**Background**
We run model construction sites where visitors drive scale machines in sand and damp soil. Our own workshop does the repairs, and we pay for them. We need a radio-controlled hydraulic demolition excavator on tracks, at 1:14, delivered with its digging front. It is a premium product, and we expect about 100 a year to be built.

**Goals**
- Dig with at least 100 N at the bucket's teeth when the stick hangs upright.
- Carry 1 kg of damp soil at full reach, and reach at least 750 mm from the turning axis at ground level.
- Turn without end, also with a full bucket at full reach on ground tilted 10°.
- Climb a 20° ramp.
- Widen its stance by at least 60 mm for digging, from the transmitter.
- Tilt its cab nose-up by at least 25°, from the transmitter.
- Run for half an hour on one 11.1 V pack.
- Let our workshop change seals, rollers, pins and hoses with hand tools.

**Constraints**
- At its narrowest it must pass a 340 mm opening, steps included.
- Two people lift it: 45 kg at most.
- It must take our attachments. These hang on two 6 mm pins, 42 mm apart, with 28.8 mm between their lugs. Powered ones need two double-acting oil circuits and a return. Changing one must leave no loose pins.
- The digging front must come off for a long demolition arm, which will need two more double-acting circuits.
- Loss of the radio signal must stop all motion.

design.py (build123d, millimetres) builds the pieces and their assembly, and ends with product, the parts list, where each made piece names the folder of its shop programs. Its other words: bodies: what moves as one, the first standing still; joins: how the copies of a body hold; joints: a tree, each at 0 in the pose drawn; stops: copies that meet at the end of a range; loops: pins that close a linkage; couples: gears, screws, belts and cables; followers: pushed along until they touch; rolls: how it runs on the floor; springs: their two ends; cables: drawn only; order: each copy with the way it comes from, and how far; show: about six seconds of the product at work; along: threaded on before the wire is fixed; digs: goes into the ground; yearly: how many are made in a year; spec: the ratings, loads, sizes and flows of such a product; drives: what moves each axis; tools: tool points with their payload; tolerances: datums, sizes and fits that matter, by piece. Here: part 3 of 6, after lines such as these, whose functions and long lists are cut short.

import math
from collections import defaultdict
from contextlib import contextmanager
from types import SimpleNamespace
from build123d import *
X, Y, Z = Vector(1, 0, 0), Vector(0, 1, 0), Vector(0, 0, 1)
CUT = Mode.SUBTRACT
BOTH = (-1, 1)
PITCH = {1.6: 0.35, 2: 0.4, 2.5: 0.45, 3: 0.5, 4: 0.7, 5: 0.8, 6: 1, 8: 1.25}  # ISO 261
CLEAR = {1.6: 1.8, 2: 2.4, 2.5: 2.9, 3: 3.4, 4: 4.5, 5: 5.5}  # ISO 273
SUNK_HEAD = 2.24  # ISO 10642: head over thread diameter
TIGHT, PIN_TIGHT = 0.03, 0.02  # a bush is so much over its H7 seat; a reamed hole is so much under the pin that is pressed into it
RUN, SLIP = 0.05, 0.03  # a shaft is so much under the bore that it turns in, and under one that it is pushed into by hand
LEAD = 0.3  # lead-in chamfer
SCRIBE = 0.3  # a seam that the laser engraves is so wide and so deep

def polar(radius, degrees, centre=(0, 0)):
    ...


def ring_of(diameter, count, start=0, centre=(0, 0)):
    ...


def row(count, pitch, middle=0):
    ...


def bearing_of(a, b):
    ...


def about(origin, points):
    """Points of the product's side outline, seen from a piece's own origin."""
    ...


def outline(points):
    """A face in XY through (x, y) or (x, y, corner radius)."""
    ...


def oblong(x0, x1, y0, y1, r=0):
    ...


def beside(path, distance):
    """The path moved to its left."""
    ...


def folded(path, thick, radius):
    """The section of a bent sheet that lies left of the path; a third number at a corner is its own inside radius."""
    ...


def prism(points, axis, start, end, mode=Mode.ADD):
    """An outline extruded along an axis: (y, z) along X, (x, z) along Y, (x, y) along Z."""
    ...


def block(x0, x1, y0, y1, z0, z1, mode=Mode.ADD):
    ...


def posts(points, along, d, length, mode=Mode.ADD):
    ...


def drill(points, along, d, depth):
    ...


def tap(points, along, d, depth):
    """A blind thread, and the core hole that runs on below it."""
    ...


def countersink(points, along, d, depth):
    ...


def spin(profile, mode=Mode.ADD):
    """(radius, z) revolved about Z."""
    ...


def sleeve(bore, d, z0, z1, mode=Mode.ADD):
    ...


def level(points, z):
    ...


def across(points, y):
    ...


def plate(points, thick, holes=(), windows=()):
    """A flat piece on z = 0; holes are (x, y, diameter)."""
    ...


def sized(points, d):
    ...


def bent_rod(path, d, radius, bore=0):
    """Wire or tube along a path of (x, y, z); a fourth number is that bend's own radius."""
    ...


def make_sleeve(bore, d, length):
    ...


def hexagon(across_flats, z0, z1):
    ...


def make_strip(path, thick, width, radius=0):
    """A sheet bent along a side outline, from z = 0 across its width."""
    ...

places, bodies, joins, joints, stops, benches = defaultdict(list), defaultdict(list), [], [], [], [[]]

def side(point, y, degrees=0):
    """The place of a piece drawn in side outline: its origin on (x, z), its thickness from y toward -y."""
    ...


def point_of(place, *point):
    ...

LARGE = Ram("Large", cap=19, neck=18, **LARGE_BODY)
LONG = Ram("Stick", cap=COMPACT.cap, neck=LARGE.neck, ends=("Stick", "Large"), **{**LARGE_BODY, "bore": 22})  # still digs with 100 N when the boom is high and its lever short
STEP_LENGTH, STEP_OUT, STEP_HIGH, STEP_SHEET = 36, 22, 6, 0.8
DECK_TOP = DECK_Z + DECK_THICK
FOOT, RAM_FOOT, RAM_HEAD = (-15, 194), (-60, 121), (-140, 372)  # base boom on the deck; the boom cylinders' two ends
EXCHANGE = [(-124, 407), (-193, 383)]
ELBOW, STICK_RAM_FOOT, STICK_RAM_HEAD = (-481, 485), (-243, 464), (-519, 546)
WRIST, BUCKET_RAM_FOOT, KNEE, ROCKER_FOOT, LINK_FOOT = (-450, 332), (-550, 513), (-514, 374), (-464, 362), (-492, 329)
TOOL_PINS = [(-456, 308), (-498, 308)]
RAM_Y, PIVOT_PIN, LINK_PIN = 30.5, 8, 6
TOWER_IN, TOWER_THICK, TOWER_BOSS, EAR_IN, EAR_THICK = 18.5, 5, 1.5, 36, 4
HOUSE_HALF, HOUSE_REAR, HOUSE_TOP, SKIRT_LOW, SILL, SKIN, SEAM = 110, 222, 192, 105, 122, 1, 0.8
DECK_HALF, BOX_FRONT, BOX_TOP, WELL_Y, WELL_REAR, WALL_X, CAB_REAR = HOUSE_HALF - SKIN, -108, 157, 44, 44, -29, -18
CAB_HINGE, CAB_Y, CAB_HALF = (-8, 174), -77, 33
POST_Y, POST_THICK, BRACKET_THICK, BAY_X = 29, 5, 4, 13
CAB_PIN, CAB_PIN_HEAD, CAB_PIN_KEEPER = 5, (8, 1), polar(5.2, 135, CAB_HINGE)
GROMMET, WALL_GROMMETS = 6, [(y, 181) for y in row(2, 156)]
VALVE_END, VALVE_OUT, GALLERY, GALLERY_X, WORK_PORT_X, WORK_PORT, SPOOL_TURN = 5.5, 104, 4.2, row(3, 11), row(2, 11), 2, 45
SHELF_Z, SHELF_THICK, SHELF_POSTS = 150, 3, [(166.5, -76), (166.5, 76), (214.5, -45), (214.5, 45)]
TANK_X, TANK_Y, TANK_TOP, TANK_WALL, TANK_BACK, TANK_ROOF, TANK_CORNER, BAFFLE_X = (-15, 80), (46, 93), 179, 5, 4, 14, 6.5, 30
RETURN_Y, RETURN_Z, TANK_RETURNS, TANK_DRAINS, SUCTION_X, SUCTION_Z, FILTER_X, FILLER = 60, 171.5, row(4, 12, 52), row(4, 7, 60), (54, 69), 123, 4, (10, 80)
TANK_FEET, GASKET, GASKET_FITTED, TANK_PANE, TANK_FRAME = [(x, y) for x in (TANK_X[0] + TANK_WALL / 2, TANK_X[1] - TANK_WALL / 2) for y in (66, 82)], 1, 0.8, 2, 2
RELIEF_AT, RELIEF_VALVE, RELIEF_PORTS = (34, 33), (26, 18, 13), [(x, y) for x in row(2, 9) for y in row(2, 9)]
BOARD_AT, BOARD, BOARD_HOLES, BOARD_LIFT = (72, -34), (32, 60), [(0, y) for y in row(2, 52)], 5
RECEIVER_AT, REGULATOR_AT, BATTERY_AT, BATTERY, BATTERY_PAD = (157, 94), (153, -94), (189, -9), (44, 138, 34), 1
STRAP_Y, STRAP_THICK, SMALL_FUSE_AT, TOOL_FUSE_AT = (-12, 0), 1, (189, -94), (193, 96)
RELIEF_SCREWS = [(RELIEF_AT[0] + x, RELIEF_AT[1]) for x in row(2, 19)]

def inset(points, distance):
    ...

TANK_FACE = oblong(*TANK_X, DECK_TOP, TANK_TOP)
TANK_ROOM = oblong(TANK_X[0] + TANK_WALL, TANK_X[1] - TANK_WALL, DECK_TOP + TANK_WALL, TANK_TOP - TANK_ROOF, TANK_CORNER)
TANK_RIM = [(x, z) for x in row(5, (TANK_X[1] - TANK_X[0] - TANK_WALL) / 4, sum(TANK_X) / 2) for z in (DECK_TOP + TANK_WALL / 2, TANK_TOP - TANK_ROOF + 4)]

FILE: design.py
TANK_RIM += [(x, (TANK_ROOM[0][1] + TANK_ROOM[2][1]) / 2) for x in (TANK_X[0] + TANK_WALL / 2, TANK_X[1] - TANK_WALL / 2)]


def make_tank_base():
    """Milled from one side, 0.17 litres; it stands flat on the deck, which takes its heat.

    All oil comes back through a gallery in its roof and the filter at the front, and flows round the baffle to the two suction ports, which lie under oil.
    """
    (x0, x1), (back, face), floor, roof = TANK_X, TANK_Y, TANK_ROOM[0][1], TANK_ROOM[2][1]
    with BuildPart() as base:
        prism(TANK_FACE, Y, back, face)
        prism(TANK_ROOM, Y, face - 12, face, CUT)
        for a, b in ((x0 + TANK_WALL, BAFFLE_X - 1.5), (BAFFLE_X + 1.5, x1 - TANK_WALL)):
            prism(oblong(a, b, floor, roof, TANK_CORNER), Y, back + TANK_BACK, face, CUT)
        drill([(x0, RETURN_Y, RETURN_Z)], X, GALLERY, x1 - x0)
        for x, way in ((x0, X), (x1, -X)):
            drill([(x, RETURN_Y, RETURN_Z)], way, 5, 5.3)
        drill([(x, RETURN_Y, TANK_TOP) for x in TANK_RETURNS], -Z, 5, TANK_TOP - RETURN_Z - 0.5)
        tap([(x, back, RETURN_Z) for x in TANK_DRAINS], Y, 3, 4)
        drill([(x, back, RETURN_Z) for x in TANK_DRAINS], Y, 2.2, RETURN_Y - back)
        drill([(FILTER_X, RETURN_Y, TANK_TOP), (*FILLER, TANK_TOP)], -Z, 6, TANK_ROOF)
        drill([(x, back, SUCTION_Z) for x in SUCTION_X], Y, 8, TANK_BACK)
        tap(across(TANK_RIM, face), -Y, 2, 6)
        tap(level(TANK_FEET, DECK_TOP), Z, 2.5, 5)
    return base.part


def make_tank_cover(thick, window=True):
    """Gasket, pane and frame have the same outline and holes."""
    return plate(TANK_FACE, thick, sized(TANK_RIM, CLEAR[2]), [TANK_ROOM] * window)


def make_oil_filter():
    with BuildPart() as cup:
        spin([(2, -4), (3, -4), (3, 0), (5.5, 0), (5.5, 28), (0, 28), (0, 26.5), (4, 26.5), (4, 1.5), (2, 1.5)])
    return cup.part


def make_relief_valve():
    """Each of the slew motor's two lines runs through it; above its setting it lets the oil across from one to the other."""
    with BuildPart() as valve:
        add(make_case(*RELIEF_VALVE))
        drill(level(RELIEF_PORTS, RELIEF_VALVE[2]), -Z, 3, 7)
        drill([(RELIEF_PORTS[0][0], y, 5) for _, y in RELIEF_PORTS[:2]], X, 2, -2 * RELIEF_PORTS[0][0])
        drill(level(about(RELIEF_AT, RELIEF_SCREWS), 0), Z, CLEAR[3], RELIEF_VALVE[2])
    return valve.part


def make_shelf():
    leads = [oblong(138, 160, s * 77 - 3, s * 77 + 3, 3) for s in BOTH]
    right = [(218, 86, 4), (204, 86, 2), (204, 107, 4), (134, 107, 4)]
    slots = [oblong(*row(2, 2.4, x), STRAP_Y[0] - 1, STRAP_Y[1] + 1, 1) for x in row(2, BATTERY[0] + STRAP_THICK + 0.2, BATTERY_AT[0])]
    with BuildPart() as shelf:
        add(plate(right + [(x, -y, r) for x, y, r in right[::-1]], SHELF_THICK, windows=leads + slots))
        countersink(level(SHELF_POSTS, SHELF_THICK), -Z, 3, SHELF_THICK)
    return shelf.part


def make_strap():
    """Round battery and shelf, from the shelf's underside."""
    half, high = BATTERY[0] / 2 + 0.1, SHELF_THICK + BATTERY_PAD + BATTERY[2]
    with BuildPart() as strap:
        prism(oblong(-half - STRAP_THICK, half + STRAP_THICK, -STRAP_THICK, high + STRAP_THICK, STRAP_THICK), Y, *STRAP_Y)
        prism(oblong(-half, half, 0, high), Y, *STRAP_Y, CUT)
    return strap.part


def make_case(length, width, height, ribs=0):
    """The outside of a bought module, on z = 0."""
    with BuildPart() as case:
        prism(oblong(-length / 2, length / 2, -width / 2, width / 2, 2), Z, 0, height)
        for x in row(ribs, length / (ribs + 1)):
            block(x - 0.8, x + 0.8, -width / 2, width / 2, height - 3, height, CUT)
    return case.part


def make_board():
    return plate(oblong(-BOARD[0] / 2, BOARD[0] / 2, -BOARD[1] / 2, BOARD[1] / 2), 1.6, sized(BOARD_HOLES, 3.2))


# ---------------------------------------------------------------- cab (outlines in the product's x and z; each piece's origin is the tilt hinge)

CAB_FRONT, CAB_ROOF, CAB_SKIN, CAB_FLOOR, CRADLE_THICK, GLASS = -151, 239, 1.2, DECK_TOP + 0.5, 2, 1
CAB_INSIDE = 2 * (CAB_HALF - CAB_SKIN)
CAB_BACK, CAB_BROW, CAB_DOOR_X, CAB_SILL = (CAB_REAR, 180), (-147, 234), -73, 120
CAB_TOP = [CAB_BACK, (-22, CAB_ROOF, 8), (-80, CAB_ROOF), CAB_BROW]
CAB_NOSE = [(-143, 225), (-134, 226), (-149, 183, 150), (CAB_FRONT, CAB_SILL), (CAB_FRONT, SKIRT_LOW)]
DOORWAY = [(-146.5, CAB_SILL, 1), (CAB_DOOR_X, CAB_SILL, 1), (CAB_DOOR_X, 234, 1), (-129.5, 226.5, 2), (-144.5, 182, 140)]
DOOR_PANE = [(-142.5, 151, 2), (-105, 154, 60), (-76, 159, 1), (-76, 230.5, 1), (-127.3, 223.7, 2), (-141.5, 181.5, 130)]
QUARTER_PANE = [(-70.5, 160, 1), (-37, 174, 30), (-40, 234, 2), (-70.5, 233.5, 1)]
RIGHT_PANE = [(-144, 148, 3), (-95, 150, 40), (-36, 178, 30), (-40, 233, 3), (-129, 226, 3), (-143, 181, 120)]
DOOR_BARS = [((-138.5, 183), (-77, 183)), ((-103, 183), (-103, 225.6))]
WINDSCREEN = [(-131.7, 232), (-148.6, 183, 150), (CAB_FRONT + 0.4, CAB_SILL)]
REAR_PANE = (187, 226, 24)  # from z, to z, half width
CAB_VENTS = [((x, z), (x + 21 - k * 0.6, z + k * 0.8)) for k, (x, z) in enumerate(zip(row(6, 2.4, -56), row(6, 4, 140)))]
CAB_SCREWS, CAB_SEAMS = [(-123, 231.5), (-77, 236.3), (-30, 232), (-23, 179), (-23, 126)], [[(-71, 154), (-20, 166)], [(-71, CAB_SILL + 1), (-20, CAB_SILL + 1)]]
FLOOR_HOLES = [(x, y) for x in row(3, 52, -82) for y in row(2, 44)]
CAB_DOOR_HINGES, KNUCKLE, CAB_GROMMET = (140, 220), 2.4, 166
GUARD_ROD, GUARD_BAR, GUARD_TOP, SLATS, SLAT_DEPTH = 5, 4, 243.5, 9, 4
GUARD_PATH = [(CAB_FRONT - 2, 113), (-168, 113, 8), (-171, 195, 190), (-154, GUARD_TOP, 8), (-8, GUARD_TOP)]
GUARD_SCREWS, HOOP_SCREW_X, BEACON_AT = [(y, SKIRT_LOW + 3.5) for y in (-20, -14, 14, 20)], -15, (-22, -11)
CAB_HANDLE = [(-141, 133.5, 1), (-126, 134.5, 1), (-124.5, 137.5, 0.5), (-141, 137.5, 0.5)]
HANDLE_RECESS = [(-142, 131.5), (-125.5, 132.5), (-122.5, 141.5), (-142, 141.5)]  # engraved
CAB_MAGNET_X, BROW_LAMP, POST_LAMP = -138, (-141, 228.6), (-13.5, 234)
CATWALK_X, CATWALK_Z, CATWALK_OUT, CATWALK_LIP, CATWALK_END = (-155, -77), (104, 118.5), 9, 5, 3  # the back reaches so far past the tread, for the loops


def between(a, b, z):
    """The point at that height on the line from a to b."""
    return a[0] + (b[0] - a[0]) * (z - a[1]) / (b[1] - a[1]), z


SLAT_BARS = [between(*GUARD_PATH[1:3], 126), between(*GUARD_PATH[1:3], 158), between(*GUARD_PATH[2:4], 233)]
GUARD_BARS = SLAT_BARS + [(-145, GUARD_TOP), (-10.5, GUARD_TOP)]
HOOP_PATH = [(x - CAB_HINGE[0], 0, z - CAB_HINGE[1], *r) for x, z, *r in GUARD_PATH]


def cab_plate(edge, thick, windows=(), holes=()):
    return plate(about(CAB_HINGE, edge), thick, about(CAB_HINGE, holes), [about(CAB_HINGE, w) for w in windows])


def make_left_wall():
    vents = [beside(line, 0.6) + beside(line, -0.6)[::-1] for line in CAB_VENTS]
    with BuildPart() as wall:
        add(cab_plate([(CAB_REAR, SKIRT_LOW), *CAB_TOP, *CAB_NOSE], CAB_SKIN, [DOORWAY, QUARTER_PANE, *vents], sized(CAB_SCREWS, 1.6)))
        for line in CAB_SEAMS:
            prism(about(CAB_HINGE, beside(line, SCRIBE / 2) + beside(line, -SCRIBE / 2)[::-1]), Z, CAB_SKIN - SCRIBE, CAB_SKIN, CUT)
    return wall.part


def make_right_wall():
    return cab_plate([(-76, SKIRT_LOW), (-76, CAB_FLOOR), (CAB_REAR, CAB_FLOOR), *CAB_TOP, *CAB_NOSE], CAB_SKIN, [RIGHT_PANE])


def make_cab_door():
    with BuildPart() as door:
        add(cab_plate(inset(DOORWAY, 0.4), CAB_SKIN, [DOOR_PANE]))
        with Locations((0, 0, CAB_SKIN - SCRIBE)):
            add(cab_plate(inset(HANDLE_RECESS, -SCRIBE / 2), SCRIBE, [inset(HANDLE_RECESS, SCRIBE / 2)]), mode=CUT)
    return door.part


def make_pane(edge):
    return cab_plate(inset(edge, -1.5), GLASS)


def make_window_frame(edge, bars=()):
    """Lies on the pane, inside the wall's opening."""
    with BuildPart() as frame:
        add(cab_plate(inset(edge, 0.4), CAB_SKIN, [inset(edge, 2)]))
        for a, b in bars:
            prism(about(CAB_HINGE, beside([a, b], 0.9) + beside([b, a], 0.9)), Z, 0, CAB_SKIN)
    return frame.part


def make_cab_roof():
    low, high, half = REAR_PANE
    lean = bearing_of(*CAB_TOP[:2])
    with BuildPart() as roof:
        add(make_strip(about(CAB_HINGE, [CAB_BACK, (*CAB_TOP[1][:2], 8 - CAB_SKIN), *CAB_TOP[2:]]), CAB_SKIN, CAB_INSIDE))
        with BuildSketch(Plane((*about(CAB_HINGE, [between(*CAB_TOP[:2], (low + high) / 2)])[0], CAB_INSIDE / 2), x_dir=Z, z_dir=polar(1, lean + 90))):
            RectangleRounded(2 * half, high - low, 4)
        extrude(amount=CAB_SKIN, mode=CUT)
    return roof.part


def make_rear_pane():
    low, high, half = REAR_PANE
    return plate(oblong(-half - 2, half + 2, *row(2, high - low + 4), 4), GLASS)


def make_cradle():
    with BuildPart() as cradle:
        add(make_strip(about(CAB_HINGE, [(CAB_FRONT, CAB_FLOOR), (CAB_REAR, CAB_FLOOR), CAB_BACK]), CRADLE_THICK, CAB_INSIDE))
        drill([(CAB_REAR - CAB_HINGE[0], CAB_GROMMET - CAB_HINGE[1], CAB_INSIDE / 2)], -X, GROMMET, CRADLE_THICK)
        drill([(x - CAB_HINGE[0], CAB_FLOOR - CAB_HINGE[1], CAB_INSIDE / 2 + y) for x, y in FLOOR_HOLES], Y, 4, CRADLE_THICK)
    return cradle.part


def make_windscreen():
    return make_strip(about(CAB_HINGE, WINDSCREEN), GLASS, CAB_INSIDE)


def make_wiper():
    """Lies parked on the windscreen's right edge."""
    top, bend, foot = WINDSCREEN
    return cab_plate(folded([between(bend, foot, 154), (*bend[:2], bend[2] + GLASS), between(top, bend, 228)], 2, 0), 1.5)


def make_guard_foot():
    return plate(oblong(-CAB_HALF, CAB_HALF, SKIRT_LOW, CAB_SILL + 1, 1), 2, sized(GUARD_SCREWS, CLEAR[2]))


def make_cab_sill():
    half = CAB_INSIDE / 2
    return plate(oblong(-half, half, SKIRT_LOW, CAB_FLOOR), 4, sized(GUARD_SCREWS, 2))


def make_guard_hoop():
    with BuildPart() as hoop:
        add(bent_rod(HOOP_PATH, GUARD_ROD, 0))
        drill([(HOOP_SCREW_X - CAB_HINGE[0], 0, GUARD_TOP + GUARD_ROD / 2 - CAB_HINGE[1])], -Z, CLEAR[2], GUARD_ROD)
    return hoop.part


def make_cab_pin():
    """Through both posts and both brackets from the left; a screw beside it clamps its head."""
    r, length, (head, thick) = (CAB_PIN - RUN) / 2, 2 * POST_Y + POST_THICK, CAB_PIN_HEAD
    with BuildPart() as pin:
        spin([(0, -length), (r - LEAD, -length), (r, LEAD - length), (r, 0), (head / 2, 0), (head / 2, thick), (0, thick)])
    return pin.part


def make_guard_post():
    top = GUARD_TOP - GUARD_ROD / 2
    with BuildPart() as post:
        add(cab_plate([(CAB_REAR, 150), (-12, 156), (-2, 168, 5), (-2, 179, 5), (-9, 184, 5), (-9, top), (CAB_REAR, top)], POST_THICK, holes=[(*CAB_HINGE, CAB_PIN), (*CAB_PIN_KEEPER, 2)]))
        tap([(HOOP_SCREW_X - CAB_HINGE[0], top - CAB_HINGE[1], POST_THICK / 2)], -Y, 2, 6)
    return post.part


def make_slat():
    ends = between(*GUARD_PATH[1:3], 122), between(*GUARD_PATH[2:4], 236.5)
    with BuildPart() as slat:
        with BuildSketch():
            add(outline(about(CAB_HINGE, folded([ends[0], GUARD_PATH[2], ends[1]], SLAT_DEPTH, 0))))
            with Locations(*about(CAB_HINGE, SLAT_BARS)):
                Circle(GUARD_BAR / 2 + 0.05, mode=CUT)
        extrude(amount=1)
    return slat.part


def make_roof_guard():
    half = POST_Y - GUARD_ROD / 2
    slots = [oblong(x0, x1, y - 1.7, y + 1.7, 1.7) for x0, x1 in ((-139, -92), (-88, -41)) for y in row(9, 5.3)]
    return plate(oblong(GUARD_BARS[3][0] + GUARD_BAR / 2, GUARD_BARS[4][0] - GUARD_BAR / 2, -half, half), 1.5, [(*BEACON_AT, 4)], slots)


def make_catwalk():
    """A slotted tread between its back and a toothed lip."""
    (low, high), middle, lip = CATWALK_Z, sum(CATWALK_X) / 2, CATWALK_Z[0] + CATWALK_LIP
    with BuildPart() as walk:
        prism(folded([(-CATWALK_OUT, lip), (-CATWALK_OUT, low), (0, low), (0, high)], STEP_SHEET, STEP_SHEET), X, *CATWALK_X)
        for x, s in zip(CATWALK_X, BOTH):
            block(x, x - s * CATWALK_END, -CATWALK_OUT, 0, low, low + 2 * STEP_SHEET, CUT)
            block(x, x - s * CATWALK_END, -CATWALK_OUT, -CATWALK_OUT / 2, low, lip, CUT)
        with Locations((middle, -CATWALK_OUT / 2, low)), GridLocations(5.8, 1, 12, 1):
            Box(4, 3, 2 * STEP_SHEET, mode=CUT)
        with Locations((middle, -CATWALK_OUT, lip)), GridLocations(3, 1, 23, 1):
            Box(1.5, 2 * STEP_SHEET, 1.6, mode=CUT)
        prism(oblong(-126, -94, high - 6.5, high - 2.5, 1.5), Y, -STEP_SHEET, 0, CUT)
    return walk.part


def make_step_plate():
    """Closes an end of the tread, in (y, z)."""
    return plate(oblong(-CATWALK_OUT, -STEP_SHEET, *CATWALK_Z, 1), STEP_SHEET)


def make_hinge_leaf(fixed):
    """Half of a small butt hinge on the skin, which is y = KNUCKLE / 2."""
    r, s = KNUCKLE / 2, 1 if fixed else -1
    with BuildPart() as leaf:
        block(s * (r + 0.1), s * 3.2, r - 0.6, r, -4, 4)
        for z0, z1 in ((-4, -1.6), (1.6, 4)) if fixed else ((-1.55, 1.55),):
            posts([(0, 0, z0)], Z, KNUCKLE - 0.1, z1 - z0)
            block(0, s * (r + 0.1), r - 0.6, r - 0.06, z0, z1)
        posts([(0, 0, -4)], Z, 1 if fixed else 1.06, 8, Mode.ADD if fixed else CUT)
    return leaf.part


def make_interior():
    """Mat, seat, consoles with their joysticks, travel levers and monitor; the floor is z = 0."""
    with BuildPart() as inside:
        prism(oblong(-143, -24, -28, 28, 3), Z, 0, 1.5)
        prism(oblong(-76, -42, -12, 12, 3), Z, 1.5, 22)
        prism([(-84, 22, 2), (-40, 22, 2), (-32, 72, 3), (-41, 73, 3), (-49, 31, 4), (-84, 32, 4)], Y, -16, 16)
        prism([(-38, 70), (-34.5, 70), (-31, 87, 2), (-39, 88, 3)], Y, -8, 8)
        for s in BOTH:
            prism([(-90, 1.5), (-46, 1.5), (-46, 36, 2), (-92, 38, 4), (-95, 26, 4)], Y, *sorted((s * 18, s * 27)))
            prism(oblong(-76, -48, 44, 48, 1.5), Y, *sorted((s * 19, s * 26)))
            posts([(-52, s * 22.5, 34)], Z, 4, 11)
            posts([(-86, s * 22.5, 36)], Z, 2.4, 10)
            posts([(-86, s * 22.5, 44)], Z, 4.5, 8)
            posts([(-126, s * 4, 1)], Z, 2, 44)
            prism([(-138, 1.5), (-122, 1.5), (-138, 8)], Y, *sorted((s * 6, s * 12)))
        posts([(-130, 22, 1)], Z, 3, 44)
        prism(oblong(12, 28, 42, 60, 2), X, -132, -127)
    return inside.part


def make_beacon():
    with BuildPart() as beacon:
        spin([(0, 0), (5.5, 0), (5.5, 2.5), (4.8, 2.5), (4.5, 13, 2), (0, 13)])
    return beacon.part


# ---------------------------------------------------------------- base boom (outlines in the product's x and z; origin on its foot pin)

WEB, STRIP = 2.5, 1.5
BASE_HALF, BOOM_HALF, BOOM_WEB, STICK_HALF = 16.5, TOWER_IN + TOWER_THICK, 3, 14
SIDE_PLAY, BOSS_PLAY = 0.2, 0.2
BASE_BACK = [(6, 181), (-26, 253), (-78, 358), (-107, 396)]
BASE_HEAD = [(-114, 420, 10), (-207, 392, 10), (-202, 372, 10)]
BASE_BELLY = [(-160, 330), (-78, 232), (-24, 181)]
BASE_BACK_PATH = [between(*BASE_BACK[:2], 200), *BASE_BACK[1:3], between(*BASE_BACK[2:], 392)]
BASE_BELLY_PATH = [between(BASE_HEAD[2], BASE_BELLY[0], 368), *BASE_BELLY[:2], between(*BASE_BELLY[1:], 186)]
BANK = side(BASE_BACK[1], 0, bearing_of(*BASE_BACK[1:3])) * Rot(X=180)  # X up the boom's back, Y away from it, Z across
LINE_D, LINE_BORE, LINE_BEND, LINE_JOG = 3, 2, 9, 4
BANK_ROWS, TEE_OUT, TEE_HALF = (11, 18), 6, 4
BANK_LINES = [(y, z) for y, count in zip(BANK_ROWS, (6, 7)) for z in row(count, 9)]
BANK_ORDER = sorted(BANK_LINES, key=lambda line: line[1])
BANK_PAIRS = {"stick": (5, 6), "bucket": (2, 9), "tool 1": (0, 1), "tool 2": (10, 11), "long arm 1": (3, 4), "long arm 2": (7, 8)}  # the last line is the tool's return
LONG_ARM_LINES = [BANK_ORDER[k] for k in BANK_PAIRS["long arm 1"] + BANK_PAIRS["long arm 2"]]  # capped, while the digging front is on
BANK_CLAMPS, CLAMP_SHEET, MANIFOLD_X, MANIFOLD_THICK, MANIFOLD_HALF, LINE_SOCKET = (8, 66), 2, 119, 8, 43, 3.5
MANIFOLD_OUT, MANIFOLD_FOOT = 29, (10, 5)
BANK_PATH = [(-8, 0, 0), (74, 0, 0), (94, LINE_JOG, 0), (MANIFOLD_X + LINE_SOCKET, LINE_JOG, 0)]
ARCH_HALF, RETURN_AT = 35, (22, -35)
ARCH_PATH = [(2, 0, -ARCH_HALF), (20, 0, -ARCH_HALF), (30, 16, -28), (30, 16, 28), (20, 0, ARCH_HALF), (2, 0, ARCH_HALF)]
RETURN_PATH = [(MANIFOLD_X + LINE_SOCKET, *RETURN_AT), (104, *RETURN_AT), (94, 30, -20), (52, 30, 30), (36, 26, 42), (-14, 26, 42)]
CAGE_BARS, CAGE_HALF, CAGE_BAR, CAGE_THICK = (MANIFOLD_X + 6, 143, 160, 177), (41, 34), 2.5, 1.5  # its cross bars; the lower and the upper frame

# An ear from the web outward: how far out, and its front, underside, rear, and top at the front and at the rear, from its pin
EAR_ROWS = [(0, 19.5, 11, 25, 12.5, 17.5), (8, 19, 11, 19, 12.3, 16.5), (17, 15.5, 10, 12, 11.5, 13.5), (EAR_IN + EAR_THICK - BASE_HALF, 9, 9, 9, 9, 9)]
EAR_ROOM = [(-7.8, -20), (-7.8, 7.8, 7.7), (5, 7.8, 7), (30, -1), (30, -20)]  # for the cylinder's eye, open below and behind


def side_plate(origin, edge, thick, holes=(), windows=()):
    return plate(about(origin, edge), thick, about(origin, holes), [about(origin, w) for w in windows])


def make_base_web():
    edge = [(*BASE_BACK[0], 12), *BASE_BACK[1:], *BASE_HEAD, *BASE_BELLY[:2], (*BASE_BELLY[2], 12)]
    return side_plate(FOOT, edge, WEB, [(*FOOT, 18 + BOSS_PLAY), *sized([*EXCHANGE, RAM_HEAD], 14 + BOSS_PLAY)])


def make_ear(s):
    """A cast cowl that sweeps out of the web, over the cylinder's eye."""
    with BuildPart() as ear:
        for out, front, low, rear, brow, top in EAR_ROWS:
            with BuildSketch(Plane.XY.offset(-s * out)):
                add(outline([(-front, -low, 6), (rear, -low, 8.5), (rear, top, 8), (-front, brow, 8.5)]))
        loft()
        prism(EAR_ROOM, Z, *sorted((0, s * (BASE_HALF - EAR_IN))), CUT)
        drill([(0, 0, -s * EAR_ROWS[-1][0])], Z * s, LINK_PIN, EAR_THICK)
    return ear.part


def make_bank_clamp():
    """Across the boom's back, in (away from it, across)."""
    half, top = ARCH_HALF + 4, 22
    edge = [(0, -BASE_HALF), (6, -BASE_HALF - 6), (7, -half, 2), (top, -half, 2), (top, half, 2), (7, half, 2), (6, BASE_HALF + 6), (0, BASE_HALF)]
    return plate(edge, CLAMP_SHEET, sized(BANK_LINES + [(y, s * ARCH_HALF) for y in BANK_ROWS for s in BOTH], LINE_D + 0.2))


MANIFOLD_PORTS = [(y + LINE_JOG, z) for y, z in BANK_LINES] + [RETURN_AT]


def make_manifold():
    """Carries the quick couplings at the exchange joint."""
    half = MANIFOLD_HALF
    with BuildPart() as manifold:
        add(plate([(0, -BASE_HALF), (9, -BASE_HALF - 8), (9, -half, 2), (MANIFOLD_OUT, -half, 2), (MANIFOLD_OUT, half, 2), (9, half, 2), (9, BASE_HALF + 8), (0, BASE_HALF)], MANIFOLD_THICK))
        drill(level(MANIFOLD_PORTS, 0), Z, 3, MANIFOLD_THICK)
        drill(level(MANIFOLD_PORTS, 0), Z, LINE_D + 0.1, LINE_SOCKET + 0.2)
    return manifold.part


def make_manifold_foot():
    return plate(oblong(-MANIFOLD_FOOT[0], 0, -BASE_HALF + WEB, BASE_HALF - WEB), MANIFOLD_FOOT[1])


def make_hose_cage():
    """Guards the couplings and their hoses: a wide frame, and a narrower one above it, in (up the boom's back, across)."""
    (wide, narrow), half = CAGE_HALF, CAGE_BAR / 2
    foot, shoulder, top = CAGE_BARS[0] - half, CAGE_BARS[2] + half, CAGE_BARS[3] + half
    right = [(foot, wide), (shoulder, wide, 2), (shoulder, narrow), (top, narrow, 2)]
    windows = []
    for low, high, reach in zip(CAGE_BARS, CAGE_BARS[1:], (wide, wide, narrow)):
        uprights = [half - reach, *row(2, 22), reach - half]
        windows += [oblong(low + half, high - half, a + half, b - half, 0.8) for a, b in zip(uprights, uprights[1:])]
    return plate(right + [(x, -y, *r) for x, y, *r in right[::-1]], CAGE_THICK, windows=windows)


def make_line_tee(through):
    """Its socket takes a tube that ends on the origin; beside it lies the run for two hoses, or for one."""
    with BuildPart() as tee:
        prism(oblong(-2.6, TEE_OUT + 2.4, -2.6, 2.6, 2.3), Z, -TEE_HALF, TEE_HALF)
        drill([(0, 0, 0)], Z, LINE_D + 0.05, TEE_HALF)
        drill([(TEE_OUT, 0, TEE_HALF)], -Z, LINE_BORE, 2 * TEE_HALF if through else TEE_HALF + 1)
    return tee.part


def make_manifold_latch():
    return plate([(-4, -5, 3), (10, -6, 4), (16, 2, 3), (8, 6, 4), (-4, 5, 3)], 2, [(0, 0, 3), (9, 0, 3)])


# ---------------------------------------------------------------- digging boom (origin on the stick's pin)

BOOM_TOP, BOOM_BELLY = [(-114, 420), (-490, 498)], [(-495, 478), (-380, 433), (-221, 370)]
BOOM_JAW = [(-206, 355, 10), (-187, 350, 10), (-177, 338, 8), (-157, 342, 8), (-161, 365, 10), (-161, 386, 12), (-138, 391, 20), (-112, 392, 5), (-106, 406, 8)]
BOOM_NARROW, BOOM_TAPER, BOOM_TOP_THICK = 19, (-232, -292), 2.5
SPARE_HOLES = [(-170, 351, 8), (-202, 361, 5)]
LOCK_AT, LOCK_SCREWS = (-183, 416), [(3, 6), (-2, 11)]  # the pins are changed by hand; their lock is only a cover
BOOM_SLOPE = bearing_of(BOOM_TOP[1], BOOM_TOP[0])
BACK = side(BOOM_TOP[0], 0, BOOM_SLOPE)  # X along the boom's top toward the rear, Y away from it, Z toward the left
LINE_SEATS = [(17, 4.5), (19.1, 8.3), (21.2, 4.5), (23.3, 8.3)]  # in a clamp: from the middle, and over the boom's top
BOOM_LINES = {s * z: y for s, count in ((1, 3), (-1, 4)) for z, y in LINE_SEATS[:count]}
BOOM_LINE_X, BOOM_CLAMPS = (-300, -100), (-270, -108)
HOSE_CLIP_AT, HOSE_CLIP_SCREWS = (-140, 415), [(0, -9), (4, 8)]
STAY_AT, STAY_SCREWS, LASHING_AT = (-434, 472), [(x, z) for x in row(2, 7) for z in row(2, 4)], (-394, 458)
LUG_IN, COUPLING, LIFTING_EYE_X, LIFTING_PAD = LONG.tube / 2 + 0.4, (4, 9), -256, (24, 1.5)


def along_x(a, b, x):
    return x, a[1] + (b[1] - a[1]) * (x - a[0]) / (b[0] - a[0])


def boom_flank(s):
    """A web in plan, about the stick's pin: wide at the exchange joint, drawn in toward the stick."""
    path = [(-90, BOOM_HALF), (BOOM_TAPER[0], BOOM_HALF), (BOOM_TAPER[1], BOOM_NARROW), (-510, BOOM_NARROW)]
    return [(x - ELBOW[0], s * y, r) for x, y, r in folded(path, BOOM_WEB, 1.5 * BOOM_WEB)]


def make_boom_web(s):
    edge = [(*BOOM_TOP[0], 10), (*BOOM_TOP[1], 10), (*BOOM_BELLY[0], 10), *BOOM_BELLY[1:], *BOOM_JAW]
    screws = [(LOCK_AT[0] + x, LOCK_AT[1] + z, 2) for x, z in LOCK_SCREWS] + [(STAY_AT[0] + x, STAY_AT[1] + z, 1.6) for x, z in STAY_SCREWS]
    screws += [(HOSE_CLIP_AT[0] + x, HOSE_CLIP_AT[1] + z, 1.6) for x, z in HOSE_CLIP_SCREWS]
    with BuildPart() as web:
        prism(about(ELBOW, edge), Y, -BOOM_HALF - 1, BOOM_HALF + 1)
        prism(boom_flank(s), Z, -ELBOW[1], ELBOW[1], Mode.INTERSECT)
        for x, z, d in about(ELBOW, sized([ELBOW, *EXCHANGE], PIVOT_PIN) + SPARE_HOLES + screws):
            drill([(x, 0, z)], Y * s, d, BOOM_HALF)
    return web.part


def make_boom_strip(path, thick):
    """Top or belly, between the webs."""
    with BuildPart() as strip:
        prism(folded(about(ELBOW, path), thick, 1.5 * thick), Y, -BOOM_HALF, BOOM_HALF)
        prism(boom_flank(1)[4:] + boom_flank(-1)[:3:-1], Z, -ELBOW[1], ELBOW[1], Mode.INTERSECT)
    return strip.part


BOOM_TOP_PATH = [along_x(*BOOM_TOP, -135), along_x(*BOOM_TOP, -425), (-425, 456)]
BOOM_BELLY_PATH = [along_x(*BOOM_BELLY[:2], -425), BOOM_BELLY[1], along_x(*BOOM_BELLY[1:], -226), (-212, 432)]


def make_stick_ram_lug():
    """In the slope of the boom's top, about its pin."""
    low = -point_of(BACK.inverse(), STICK_RAM_FOOT[0], 0, STICK_RAM_FOOT[1]).Y
    return plate([(-49, low), (80, low), (80, low + 1), (-5, 12, 13), (-49, low + 1)], STRIP, [(0, 0, 12 + BOSS_PLAY)])


def make_boom_clamp():
    """For the lines of one side, in (from the middle, over the boom's top)."""
    inner, (outer, top) = LUG_IN + STRIP + 0.1, (v + 2.7 for v in LINE_SEATS[-1])
    return plate([(inner, 0), (BOOM_HALF, 0), (outer, 4, 1), (outer, top, 2), (inner, top, 2)], CLAMP_SHEET, sized(LINE_SEATS, LINE_D + 0.1))


def make_hose_clip():
    """Keeps the hoses off the rear exchange pin."""
    edge = [(-14, 1.5, 1), (-2.5, -2), (-2, -11, 1.5), (2, -11, 1.5), (1.5, -1), (7.5, 10.5, 1.5), (-6.5, 10.5, 1)]
    return plate(edge, 1, sized(HOSE_CLIP_SCREWS, CLEAR[1.6]), [[(-10.5, 2.6, 0.5), (-1, 0, 0.5), (2, 6, 0.5), (0.5, 8.5, 0.5), (-5.5, 8.5, 0.5)]])


def make_lock_cover():
    return plate([(-7, -15, 6), (9, -15, 6), (8, 0, 20), (8, 15, 6), (-8, 15, 4), (-8, 0, 2), (-13, 0, 3.5), (-13, -8, 3.5), (-7, -8, 1)], 4, sized(LOCK_SCREWS, CLEAR[2]))


def make_lifting_eye():
    return plate([(-8, 0), (-3, -10, 3.5), (3, -10, 3.5), (8, 0)], 2, [(0, -5, 4)])


def make_pipe_stay():
    """Screwed to the web; its arm reaches up under the ends of the lines."""
    return plate([(-6, -4.5, 1), (6, -4.5, 1), (6, 4.5, 1), (0, 4.5), (-8, 15.5), (-13, 16.5), (-6, 4.5)], 1, sized(STAY_SCREWS, CLEAR[1.6]))


def make_lashing_eye():
    return plate([(-5, 0), (5, 0), (2.5, 5.5, 2.5), (-2.5, 5.5, 2.5)], 1.5, [(0, 2.7, 2.5)])


def make_lifting_pad():
    with BuildPart() as pad:
        posts([(0, 0, 0)], Z, *LIFTING_PAD)
    return pad.part


# ---------------------------------------------------------------- stick (origin on its pin), linkage and coupler

STICK_REAR = [(-494, 520), (-466, 490), (-440, 384), (-440, 322)]
STICK_FRONT = [(-459, 322), (-480, 376), (-512, 464), (-530, 500)]
STICK_HEAD = [(-552, 499, 8), (-562, 507, 8), (-561, 540, 8), (-514, 563, 10), (-501, 553, 8)]
STICK_LINE_AT, STICK_LINE_STEP, STICK_LINES = (-484, 414), (9, 1), {-1: (0, 2), 1: (0, 1, 2)}  # the bend of the first, and the places that each side uses
STICK_LINE_WAYS, STICK_LINE_LEG, STICK_CLAMP_AT, LINE_CLAMP = (78, -42), 19, 10, 6.5
STICK_LINE_PATH = [(*polar(STICK_LINE_LEG, STICK_LINE_WAYS[0]), 0), (0, 0, 0), (*polar(STICK_LINE_LEG, STICK_LINE_WAYS[1]), 0)]
STICK_FOOT, STICK_SEAM = (10, 10.5), 346  # its two radii; the rear plate wraps round it, and meets the front one at that height
STICK_COVER_AT, STICK_COVER, STICK_COVER_HOLES = (-470, 387), 13, (8.5, 4)  # a flush round cover, engraved on the web
STICK_BRIDGE, CHEEK_IN, CHEEK_THICK = (-550, 524), STICK_HALF + SIDE_PLAY, 4
COUPLER_TOP, COUPLER_LOW, COUPLER_NOSE, HOOK_RISE = 319, 296.5, -504, 20
LINK_LENGTH, ROCKER_LENGTH = math.dist(KNEE, LINK_FOOT), math.dist(KNEE, ROCKER_FOOT)
# A spring holds the lock bolt under the bucket's front pin
LOCK_BOLT, LOCK_TIP, LOCK_LENGTH, LOCK_TRAVEL = 6, TOOL_PINS[1][0] - 2, 24.5, 5.6
LOCK_Z, LOCK_SPRING = TOOL_PINS[1][1] - (LINK_PIN + LOCK_BOLT) / 2 - RUN, (0.5, 5.5, 7, 12, 16)  # wire, diameter, coils, fitted and free length
LOCK_KEY_AT, LOCK_KEY, LOCK_HEXAGON, LOCK_SWING = (-477, 323), 5, (6, 3.5), 16
LOCK_LEVER, LEVER_SLOT, LEVER_POCKET = (2.5, 24), 3.2, 4.2
LEVER_SWAY = (LOCK_KEY_AT[1] - LOCK_Z - LOCK_BOLT / 2) * math.tan(math.radians(LOCK_SWING / 2))  # to each side, where it enters the bolt
# Each tool line runs through the oil block to a self-sealing coupling below it. A crusher plugs in there; with the bucket on they wear their caps
OIL_FACE, PORT_LEAN, OIL_BLOCK_NOSE, OIL_BLOCK_LOW, OIL_SCREWS = (-507, 323), 30, -520, 307, [(y, 313.3) for y in row(2, 23.2)]
OIL_PORTS = [(3.6 if k % 2 else 10.8, y) for k, y in enumerate(row(5, 3.75))]  # down the sloping face, and across
PORT_WAY, PORT_DEPTH = Vector(-math.sin(math.radians(PORT_LEAN)), 0, math.cos(math.radians(PORT_LEAN))), 4.6


def make_stick_web():
    edge = [*STICK_REAR[:3], (*STICK_REAR[3], STICK_FOOT[0]), (*STICK_FRONT[0], STICK_FOOT[1]), *STICK_FRONT[1:3], (*STICK_FRONT[3], 8), *STICK_HEAD]
    bosses = [(*ELBOW, 18 + BOSS_PLAY), *sized([WRIST, ROCKER_FOOT], 13 + BOSS_PLAY), *sized([STICK_RAM_HEAD, BUCKET_RAM_FOOT], 12 + BOSS_PLAY)]
    with BuildPart() as web:
        add(side_plate(ELBOW, edge, WEB, bosses + sized(ring_of(*STICK_COVER_HOLES, 0, STICK_COVER_AT), 1.5)))
        with BuildSketch(Plane.XY.offset(WEB)):
            with Locations(*about(ELBOW, [STICK_COVER_AT])):
                Circle((STICK_COVER + SCRIBE) / 2)
                Circle((STICK_COVER - SCRIBE) / 2, mode=CUT)
        extrude(amount=-SCRIBE, mode=CUT)
    return web.part


STICK_REAR_PATH = [between(*STICK_FRONT[:2], STICK_SEAM), (*STICK_FRONT[0], STICK_FOOT[1] - STRIP), (*STICK_REAR[3], STICK_FOOT[0] - STRIP),
                   STICK_REAR[2], STICK_REAR[1], between(*STICK_REAR[:2], 514)]
STICK_FRONT_PATH = [between(*STICK_FRONT[2:], 484), STICK_FRONT[2], STICK_FRONT[1], between(*STICK_FRONT[:2], STICK_SEAM + 0.2)]


def make_stick_bridge():
    half = STICK_HALF - WEB
    return plate([(0, -half), (12, -half), (12, -STICK_HALF - 2), (20, -STICK_HALF - 2, 2), (20, STICK_HALF + 2, 2), (12, STICK_HALF + 2), (12, half), (0, half)], 3)


def make_line_clamp():
    """Round a tube along Z, with X away from the web. Its four bolts are dimples"""
    with BuildPart() as clamp:
        Box(LINE_CLAMP, LINE_CLAMP, LINE_CLAMP)
        drill([(0, 0, LINE_CLAMP / 2)], -Z, LINE_D + 0.1, LINE_CLAMP)
        drill([(LINE_CLAMP / 2, y, z) for y in row(2, 3.8) for z in row(2, 3.8)], -X, 1, 0.6)
    return clamp.part


def make_rocker():
    far, sag = ROCKER_LENGTH, 4
    edge = [(-6, -6.5, 5.5), (far / 2, sag - 6, 60), (far + 6, -6.5, 5.5), (far + 6, 5.5, 5.5), (far / 2, sag + 4.5, 70), (-6, 5.5, 5.5)]
    return plate(edge, CHEEK_THICK, [(0, 0, LINK_PIN), (far, 0, LINK_PIN)])


def make_head_boss():
    """One of a pair that is reamed in line, once it is welded in."""
    with BuildPart() as boss:
        sleeve(LINK_PIN, 12, 0, STICK_HALF - LARGE.eye / 2 - SIDE_PLAY)
        chamfer(boss.edges().filter_by(GeomType.CIRCLE).sort_by(SortBy.RADIUS)[-2:], LEAD)
    return boss.part


def make_link():
    """From the knee along X, forked round the rod's eye; its pins lie along Z."""
    r, fork = 6.5, LARGE.eye / 2 + 0.4
    with BuildPart() as link:
        prism([(-r, -r, r), (9, -r, 6), (14, -3.5, 4), (LINK_LENGTH - 14, -3.5, 4), (LINK_LENGTH - 9, -r, 6), (LINK_LENGTH + r, -r, r),
               (LINK_LENGTH + r, r, r), (LINK_LENGTH - 9, r, 6), (LINK_LENGTH - 14, 3.5, 4), (14, 3.5, 4), (9, r, 6), (-r, r, r)], Z, -STICK_HALF, STICK_HALF)
        prism(oblong(-3 * r, 10, -fork, fork, 2), Y, -r, r, CUT)
        drill([(x, 0, STICK_HALF) for x in (0, LINK_LENGTH)], -Z, LINK_PIN, 2 * STICK_HALF)
    return link.part


def make_coupler():
    """Hooks over the bucket's rear pin and drops over the front one, which the bolt then locks in. The hook's mouth rises, so it carries the unlocked bucket."""
    (x1, z), (x2, _) = about(WRIST, TOOL_PINS)
    jaw, top, low, nose = LINK_PIN / 2 + 0.05, COUPLER_TOP - WRIST[1], COUPLER_LOW - WRIST[1], COUPLER_NOSE - WRIST[0]
    hook = lambda along, s: polar(along, HOOK_RISE, polar(s * jaw, HOOK_RISE + 90, (x1, z)))
    mouth_top, lip = hook(9.5, 1), hook(6, -1)
    edge = [(-4, top), (mouth_top[0], top - 4), mouth_top, (*hook(-jaw, 1), jaw), (*hook(-jaw, -1), jaw), (*lip, 0.8), (lip[0], low, 2),
            (x2 + jaw + 1.5, low), (x2 + jaw, z), (x2 + jaw, z + jaw, jaw), (x2 - jaw, z + jaw, jaw), (x2 - jaw, low), (nose, low), (nose, top)]
    with BuildPart() as body:
        prism(edge, Y, -CHEEK_IN, CHEEK_IN)
        drill([(nose, 0, LOCK_Z - WRIST[1])], X, LOCK_BOLT, LOCK_TIP + LOCK_LENGTH + LOCK_SPRING[3] - COUPLER_NOSE)
        slot = row(2, 2 * (LEVER_SWAY + LOCK_LEVER[0] / 2 + RUN), LOCK_KEY_AT[0] - WRIST[0])
        prism(oblong(*slot, *row(2, LEVER_SLOT), LEVER_SLOT / 2 - 0.05), Z, LOCK_Z - WRIST[1] + 2.2, top, CUT)
        tap([(nose, y, z - WRIST[1]) for y, z in OIL_SCREWS], X, 2, 5)
    return body.part


def make_lock_bolt(pocket=LEVER_POCKET):
    """From its tip along Z, with X toward the pin, which pushes it back by the bevel. The lever lies at the rear end of its pocket, and keeps it from turning."""
    r, rear = (LOCK_BOLT - RUN) / 2, LOCK_KEY_AT[0] - LEVER_SWAY + LOCK_LEVER[0] / 2 + RUN - LOCK_TIP
    with BuildPart() as bolt:
        spin([(0, 0), (r, 0), (r, LOCK_LENGTH - LEAD), (r - LEAD, LOCK_LENGTH), (0, LOCK_LENGTH)])
        prism([(r - 1, 0), (-r - 1, 2 * r), (-r - 1, 0)], Y, -r, r, CUT)
        if pocket:
            prism(oblong(*row(2, LEVER_SLOT), rear - LEVER_SLOT - LOCK_TRAVEL - 0.4, rear, LEVER_SLOT / 2 - 0.05), X, r - pocket, r, CUT)
    return bolt.part


def make_lock_spring():
    wire, d, _, fitted, _ = LOCK_SPRING
    return make_sleeve(d - 2 * wire, d, fitted)


def make_lock_key():
    """Turns in both cheeks, and carries the lever in its middle."""
    r, half, (flats, high) = (LOCK_KEY - RUN) / 2, CHEEK_IN + CHEEK_THICK + SIDE_PLAY, LOCK_HEXAGON
    with BuildPart() as key:
        spin([(0, -half), (r - LEAD, -half), (r, LEAD - half), (r, half), (flats / 2 + 1, half), (flats / 2 + 1, half + 0.8), (0, half + 0.8)])
        hexagon(flats, half + 0.8, half + 0.8 + high)
        drill([(r, 0, 0)], -X, LOCK_LEVER[0] - PIN_TIGHT, 2 * r)
    return key.part


def oil_port(down, y):
    x, z = polar(down, 180 + PORT_LEAN, OIL_FACE)
    return Vector(x, y, z)


def oil_outlet(down, y):
    """Under the end of a port's drilling."""
    return Vector((oil_port(down, y) - PORT_WAY * PORT_DEPTH).X, y, OIL_BLOCK_LOW)


def make_oil_block():
    """The coupler's nose; its apron guards the couplings."""
    nose, brow = OIL_BLOCK_NOSE, OIL_FACE[1] + (OIL_BLOCK_NOSE - OIL_FACE[0]) * math.tan(math.radians(PORT_LEAN))
    edge = [(COUPLER_NOSE, OIL_BLOCK_LOW), (COUPLER_NOSE, COUPLER_TOP + 2), OIL_FACE, (nose, brow), (nose, OIL_BLOCK_LOW + 2, 4), (nose - 1.5, OIL_BLOCK_LOW - 0.5),
            (nose - 1.5, COUPLER_LOW), (nose + 1.5, COUPLER_LOW), (nose + 1.5, OIL_BLOCK_LOW)]
    origin = Vector(WRIST[0], 0, WRIST[1])
    with BuildPart() as oil_block:
        prism(about(WRIST, edge), Y, -CHEEK_IN, CHEEK_IN)
        for port in OIL_PORTS:
            inlet, outlet = oil_port(*port) - origin, oil_outlet(*port) - origin
            for point, way, depth in ((inlet, -PORT_WAY, PORT_DEPTH + 0.8), (outlet, Z, (inlet - PORT_WAY * PORT_DEPTH - outlet).Z + 0.5)):
                drill([point], way, 3, 3.6)
                drill([point], way, 3 - PITCH[3], depth)
        drill([Vector(nose, y, z) - origin for y, z in OIL_SCREWS], X, CLEAR[2], COUPLER_NOSE - nose)
    return oil_block.part


def make_coupler_cheek():
    low = TOOL_PINS[0][1] + 8.5
    edge = [(WRIST[0] + 9, WRIST[1] + 9, 9), (-466, 337, 12), (-478, 332, 12), (LINK_FOOT[0] - 8, LINK_FOOT[1] + 11, 8), (-506, low), (WRIST[0] - 9, low, 3), (WRIST[0] + 9, WRIST[1] - 7, 8)]
    return side_plate(WRIST, edge, CHEEK_THICK, sized([WRIST, LINK_FOOT], LINK_PIN) + sized([LOCK_KEY_AT], LOCK_KEY))


# ---------------------------------------------------------------- bucket (origin on the wrist)

LIP_TIP, LIP_SLOPE, LIP_LENGTH, LIP_THICK, LIP_PROUD = (-445, 187), -26, 36, 2.5, 8
BUCKET_IN, BUCKET_WEB, BUCKET_TOP, BUCKET_MOUTH, BUCKET_RADIUS = 51.5, 2, 286, -448, 31.5
SHELL_END = polar(-LIP_PROUD, LIP_SLOPE, LIP_TIP)
SHELL_CORNER = between(LIP_TIP, SHELL_END, BUCKET_TOP)
BUCKET_CENTRE = (SHELL_CORNER[0] + BUCKET_RADIUS / math.tan(math.radians(-LIP_SLOPE / 2)), BUCKET_TOP - BUCKET_RADIUS)
MOUTH = [(BUCKET_MOUTH, BUCKET_TOP - 2), (-464, 238, 110), polar(5, LIP_SLOPE + 90, SHELL_END)]
TOOTH_Y, TOOTH_WIDTH, WEAR_STRIP, WEAR_PITCH = row(5, 25), 6, (6.5, 88), 8.6
BUCKET_BEAM, BUCKET_BEAM_X = (10, 8), -456
LIP = side(LIP_TIP, 0, LIP_SLOPE)


def make_bucket_shell():
    path = [(BUCKET_MOUTH - 1, BUCKET_TOP), (*SHELL_CORNER, BUCKET_RADIUS - STRIP), SHELL_END]
    return make_strip(about(WRIST, path), STRIP, 2 * BUCKET_IN)


def make_bucket_beam():
    """Stiffens the shell's top edge under the lugs."""
    with BuildPart() as beam:
        block(*row(2, BUCKET_BEAM[0]), -BUCKET_IN, BUCKET_IN, *row(2, BUCKET_BEAM[1]))
    return beam.part


def make_bucket_side():
    edge = [*MOUTH, SHELL_END, (*SHELL_CORNER, BUCKET_RADIUS), (-500, BUCKET_TOP, 14), (-473, 312, 2)]
    return side_plate(WRIST, edge, BUCKET_WEB)


def make_bucket_cheek():
    """Doubles the side along the mouth."""
    edge = [*MOUTH, SHELL_END, polar(-LIP_LENGTH, LIP_SLOPE, LIP_TIP), (-489, 255, 40), (-487, 297), (-473, 311, 2)]
    return side_plate(WRIST, edge, 1)


def make_wear_plate():
    """Guards the side along the heel, behind the cheek."""
    r, (first, last) = BUCKET_RADIUS - 1.5, (195, LIP_SLOPE + 270)
    heel = polar(r / math.cos(math.radians(last - first) / 2), (first + last) / 2, BUCKET_CENTRE)
    edge = [(-488.5, 249), (-508, 236, 6), polar(r, first, BUCKET_CENTRE), (*heel, r - 1), polar(52, LIP_SLOPE, polar(r, last, BUCKET_CENTRE))]
    slot = [polar(4.5, LIP_SLOPE, (-502, 224)), polar(-4.5, LIP_SLOPE, (-502, 224))]
    return side_plate(WRIST, edge, 1, windows=[[(*p, 2.4) for p in beside(slot, 2.5) + beside(slot, -2.5)[::-1]]])


def make_bucket_lug():
    top = TOOL_PINS[0][1] + 8
    edge = [(BUCKET_MOUTH - 1, BUCKET_TOP), (TOOL_PINS[0][0] + 8, top, 8), (TOOL_PINS[1][0] - 7, top, 8), (BUCKET_CENTRE[0], BUCKET_TOP)]
    return side_plate(WRIST, edge, CHEEK_THICK, sized(TOOL_PINS, LINK_PIN))


def make_tooth():
    """Straddles the lip, whose tip is the origin; its width lies along Z. The heads of its bolts are cast on"""
    with BuildPart() as tooth:
        prism([(0.1, 0.05), (0.1, -LIP_THICK - 0.05), (-14, -LIP_THICK - 0.05), (-14, -LIP_THICK - 1.5), (2, -5.5), (7, -4.5), (7, -5.2), (21, -0.9), (21, 0.5), (7, 3.6), (7, 2.8), (0, 3.4), (-7, 1.8), (-7, 0.05)], Z, -TOOTH_WIDTH / 2, TOOTH_WIDTH / 2)
        for s in BOTH:
            prism([(9, s * TOOTH_WIDTH / 2), (21, s * TOOTH_WIDTH / 2), (21, s * 1.6)], Y, -6, 4, CUT)
        posts([(-4.5, 1, 0)], Y, 3, 2.6)
        for x, head in ((-11, 2.6), (-5.5, 3.1)):
            posts([(x, -LIP_THICK - 1, 0)], -Y, 3, head - 1)
    return tooth.part


# ---------------------------------------------------------------- pins and cylinder guards

PIN_HEAD, PIN_CAP, CAP_HOLES = 1.6, 2.5, (8.6, 6)  # the ring of small bolts round each cap is drilled as dimples
PIN_GRIPS = {"Pivot pin": (PIVOT_PIN, 2 * BOOM_HALF), "Elbow pin": (PIVOT_PIN, 2 * BOOM_NARROW), "Ram pin": (LINK_PIN, EAR_IN + EAR_THICK - TOWER_IN),
             "Ear pin": (LINK_PIN, 2 * (EAR_IN + EAR_THICK)), "Head pin": (LINK_PIN, 2 * STICK_HALF), "Link pin": (LINK_PIN, 2 * (CHEEK_IN + CHEEK_THICK + SIDE_PLAY))}
SHIELD_OUT, SHIELD_LAP, RAIL_OUT = 15.5, 6.5, 13.8
ARM_SHIELD, BUCKET_SHIELD, RAIL_SPAN, RAIL_SADDLES = 115, 92, (26, 152), (34, 122)


def make_pin(name):
    """Its head bears on z = 0; a cap is screwed to the other end."""
    d, grip = PIN_GRIPS[name]
    r, head = (d - RUN) / 2, d / 2 + 2
    with BuildPart() as pin:
        spin([(0, -grip), (r - LEAD, -grip), (r, LEAD - grip), (r, 0.3), (head, 0.3), (head, PIN_HEAD), (head - 0.4, PIN_HEAD + 0.4), (0, PIN_HEAD + 0.4)])
        tap([(0, 0, -grip)], Z, 3, 7)
    return pin.part


def make_pin_cap():
    with BuildPart() as cap:
        spin([(CLEAR[3] / 2, 0), (5.5, 0), (5.5, PIN_CAP - 0.4), (5.1, PIN_CAP), (SUNK_HEAD * 1.5 + 0.05, PIN_CAP), (CLEAR[3] / 2, PIN_CAP - SUNK_HEAD * 1.5 - 0.05 + CLEAR[3] / 2)])
        drill(level(ring_of(*CAP_HOLES, 30), PIN_CAP), -Z, 1.2, 1)
    return cap.part


def make_shield(length):
    """Rides with the rod and covers it; drawn from the eye's foot toward the barrel, on the cylinder's -X side."""
    section = [(5.5 - SHIELD_OUT, -11.5), (-SHIELD_OUT, -6), (-SHIELD_OUT, 6), (5.5 - SHIELD_OUT, 11.5)]
    with BuildPart() as shield:
        prism(folded(section, STEP_SHEET, STEP_SHEET), Z, -length, SHIELD_LAP)
    return shield.part


def saddle(radius, out, half):
    """From a round of that radius out to a flat on its -X side."""
    with BuildPart() as piece:
        with BuildSketch():
            add(outline(oblong(-out, 0, -half, half)))
            Circle(radius + 0.05, mode=CUT)
        extrude(amount=5)
    return piece.part


def make_guide_rail():
    z0, z1 = RAIL_SPAN
    return plate(oblong(-5, 5, z0, z1, 1), 1, [(x, (z0 + z1) / 2 + 22, 2.2) for x in row(2, 4.6)], [oblong(-2.6, 2.6, a, b, 2) for a, b in ((41, 78), (82, 106), (130, 148))])


# ---------------------------------------------------------------- assembly: undercarriage

SIDES, TRAVEL_SPEED = {-1: "left", 1: "right"}, 55
drives, couples, loops, springs, hose_ends = [], [], [], [], {}


def drive_ram(name, cylinder, span, speed):
    stops.extend({"joint": name, "at": at, "between": met} for at, met in zip(span, (cylinder.shut, cylinder.out)))
    # Rated is the cylinder's pull and peak its push, both at the relief pressure
    drives.append({"joint": name, "by": cylinder.barrel + cylinder.rod, "rated": round(cylinder.ram.pull()), "peak": round(cylinder.ram.push()), "speed": speed})
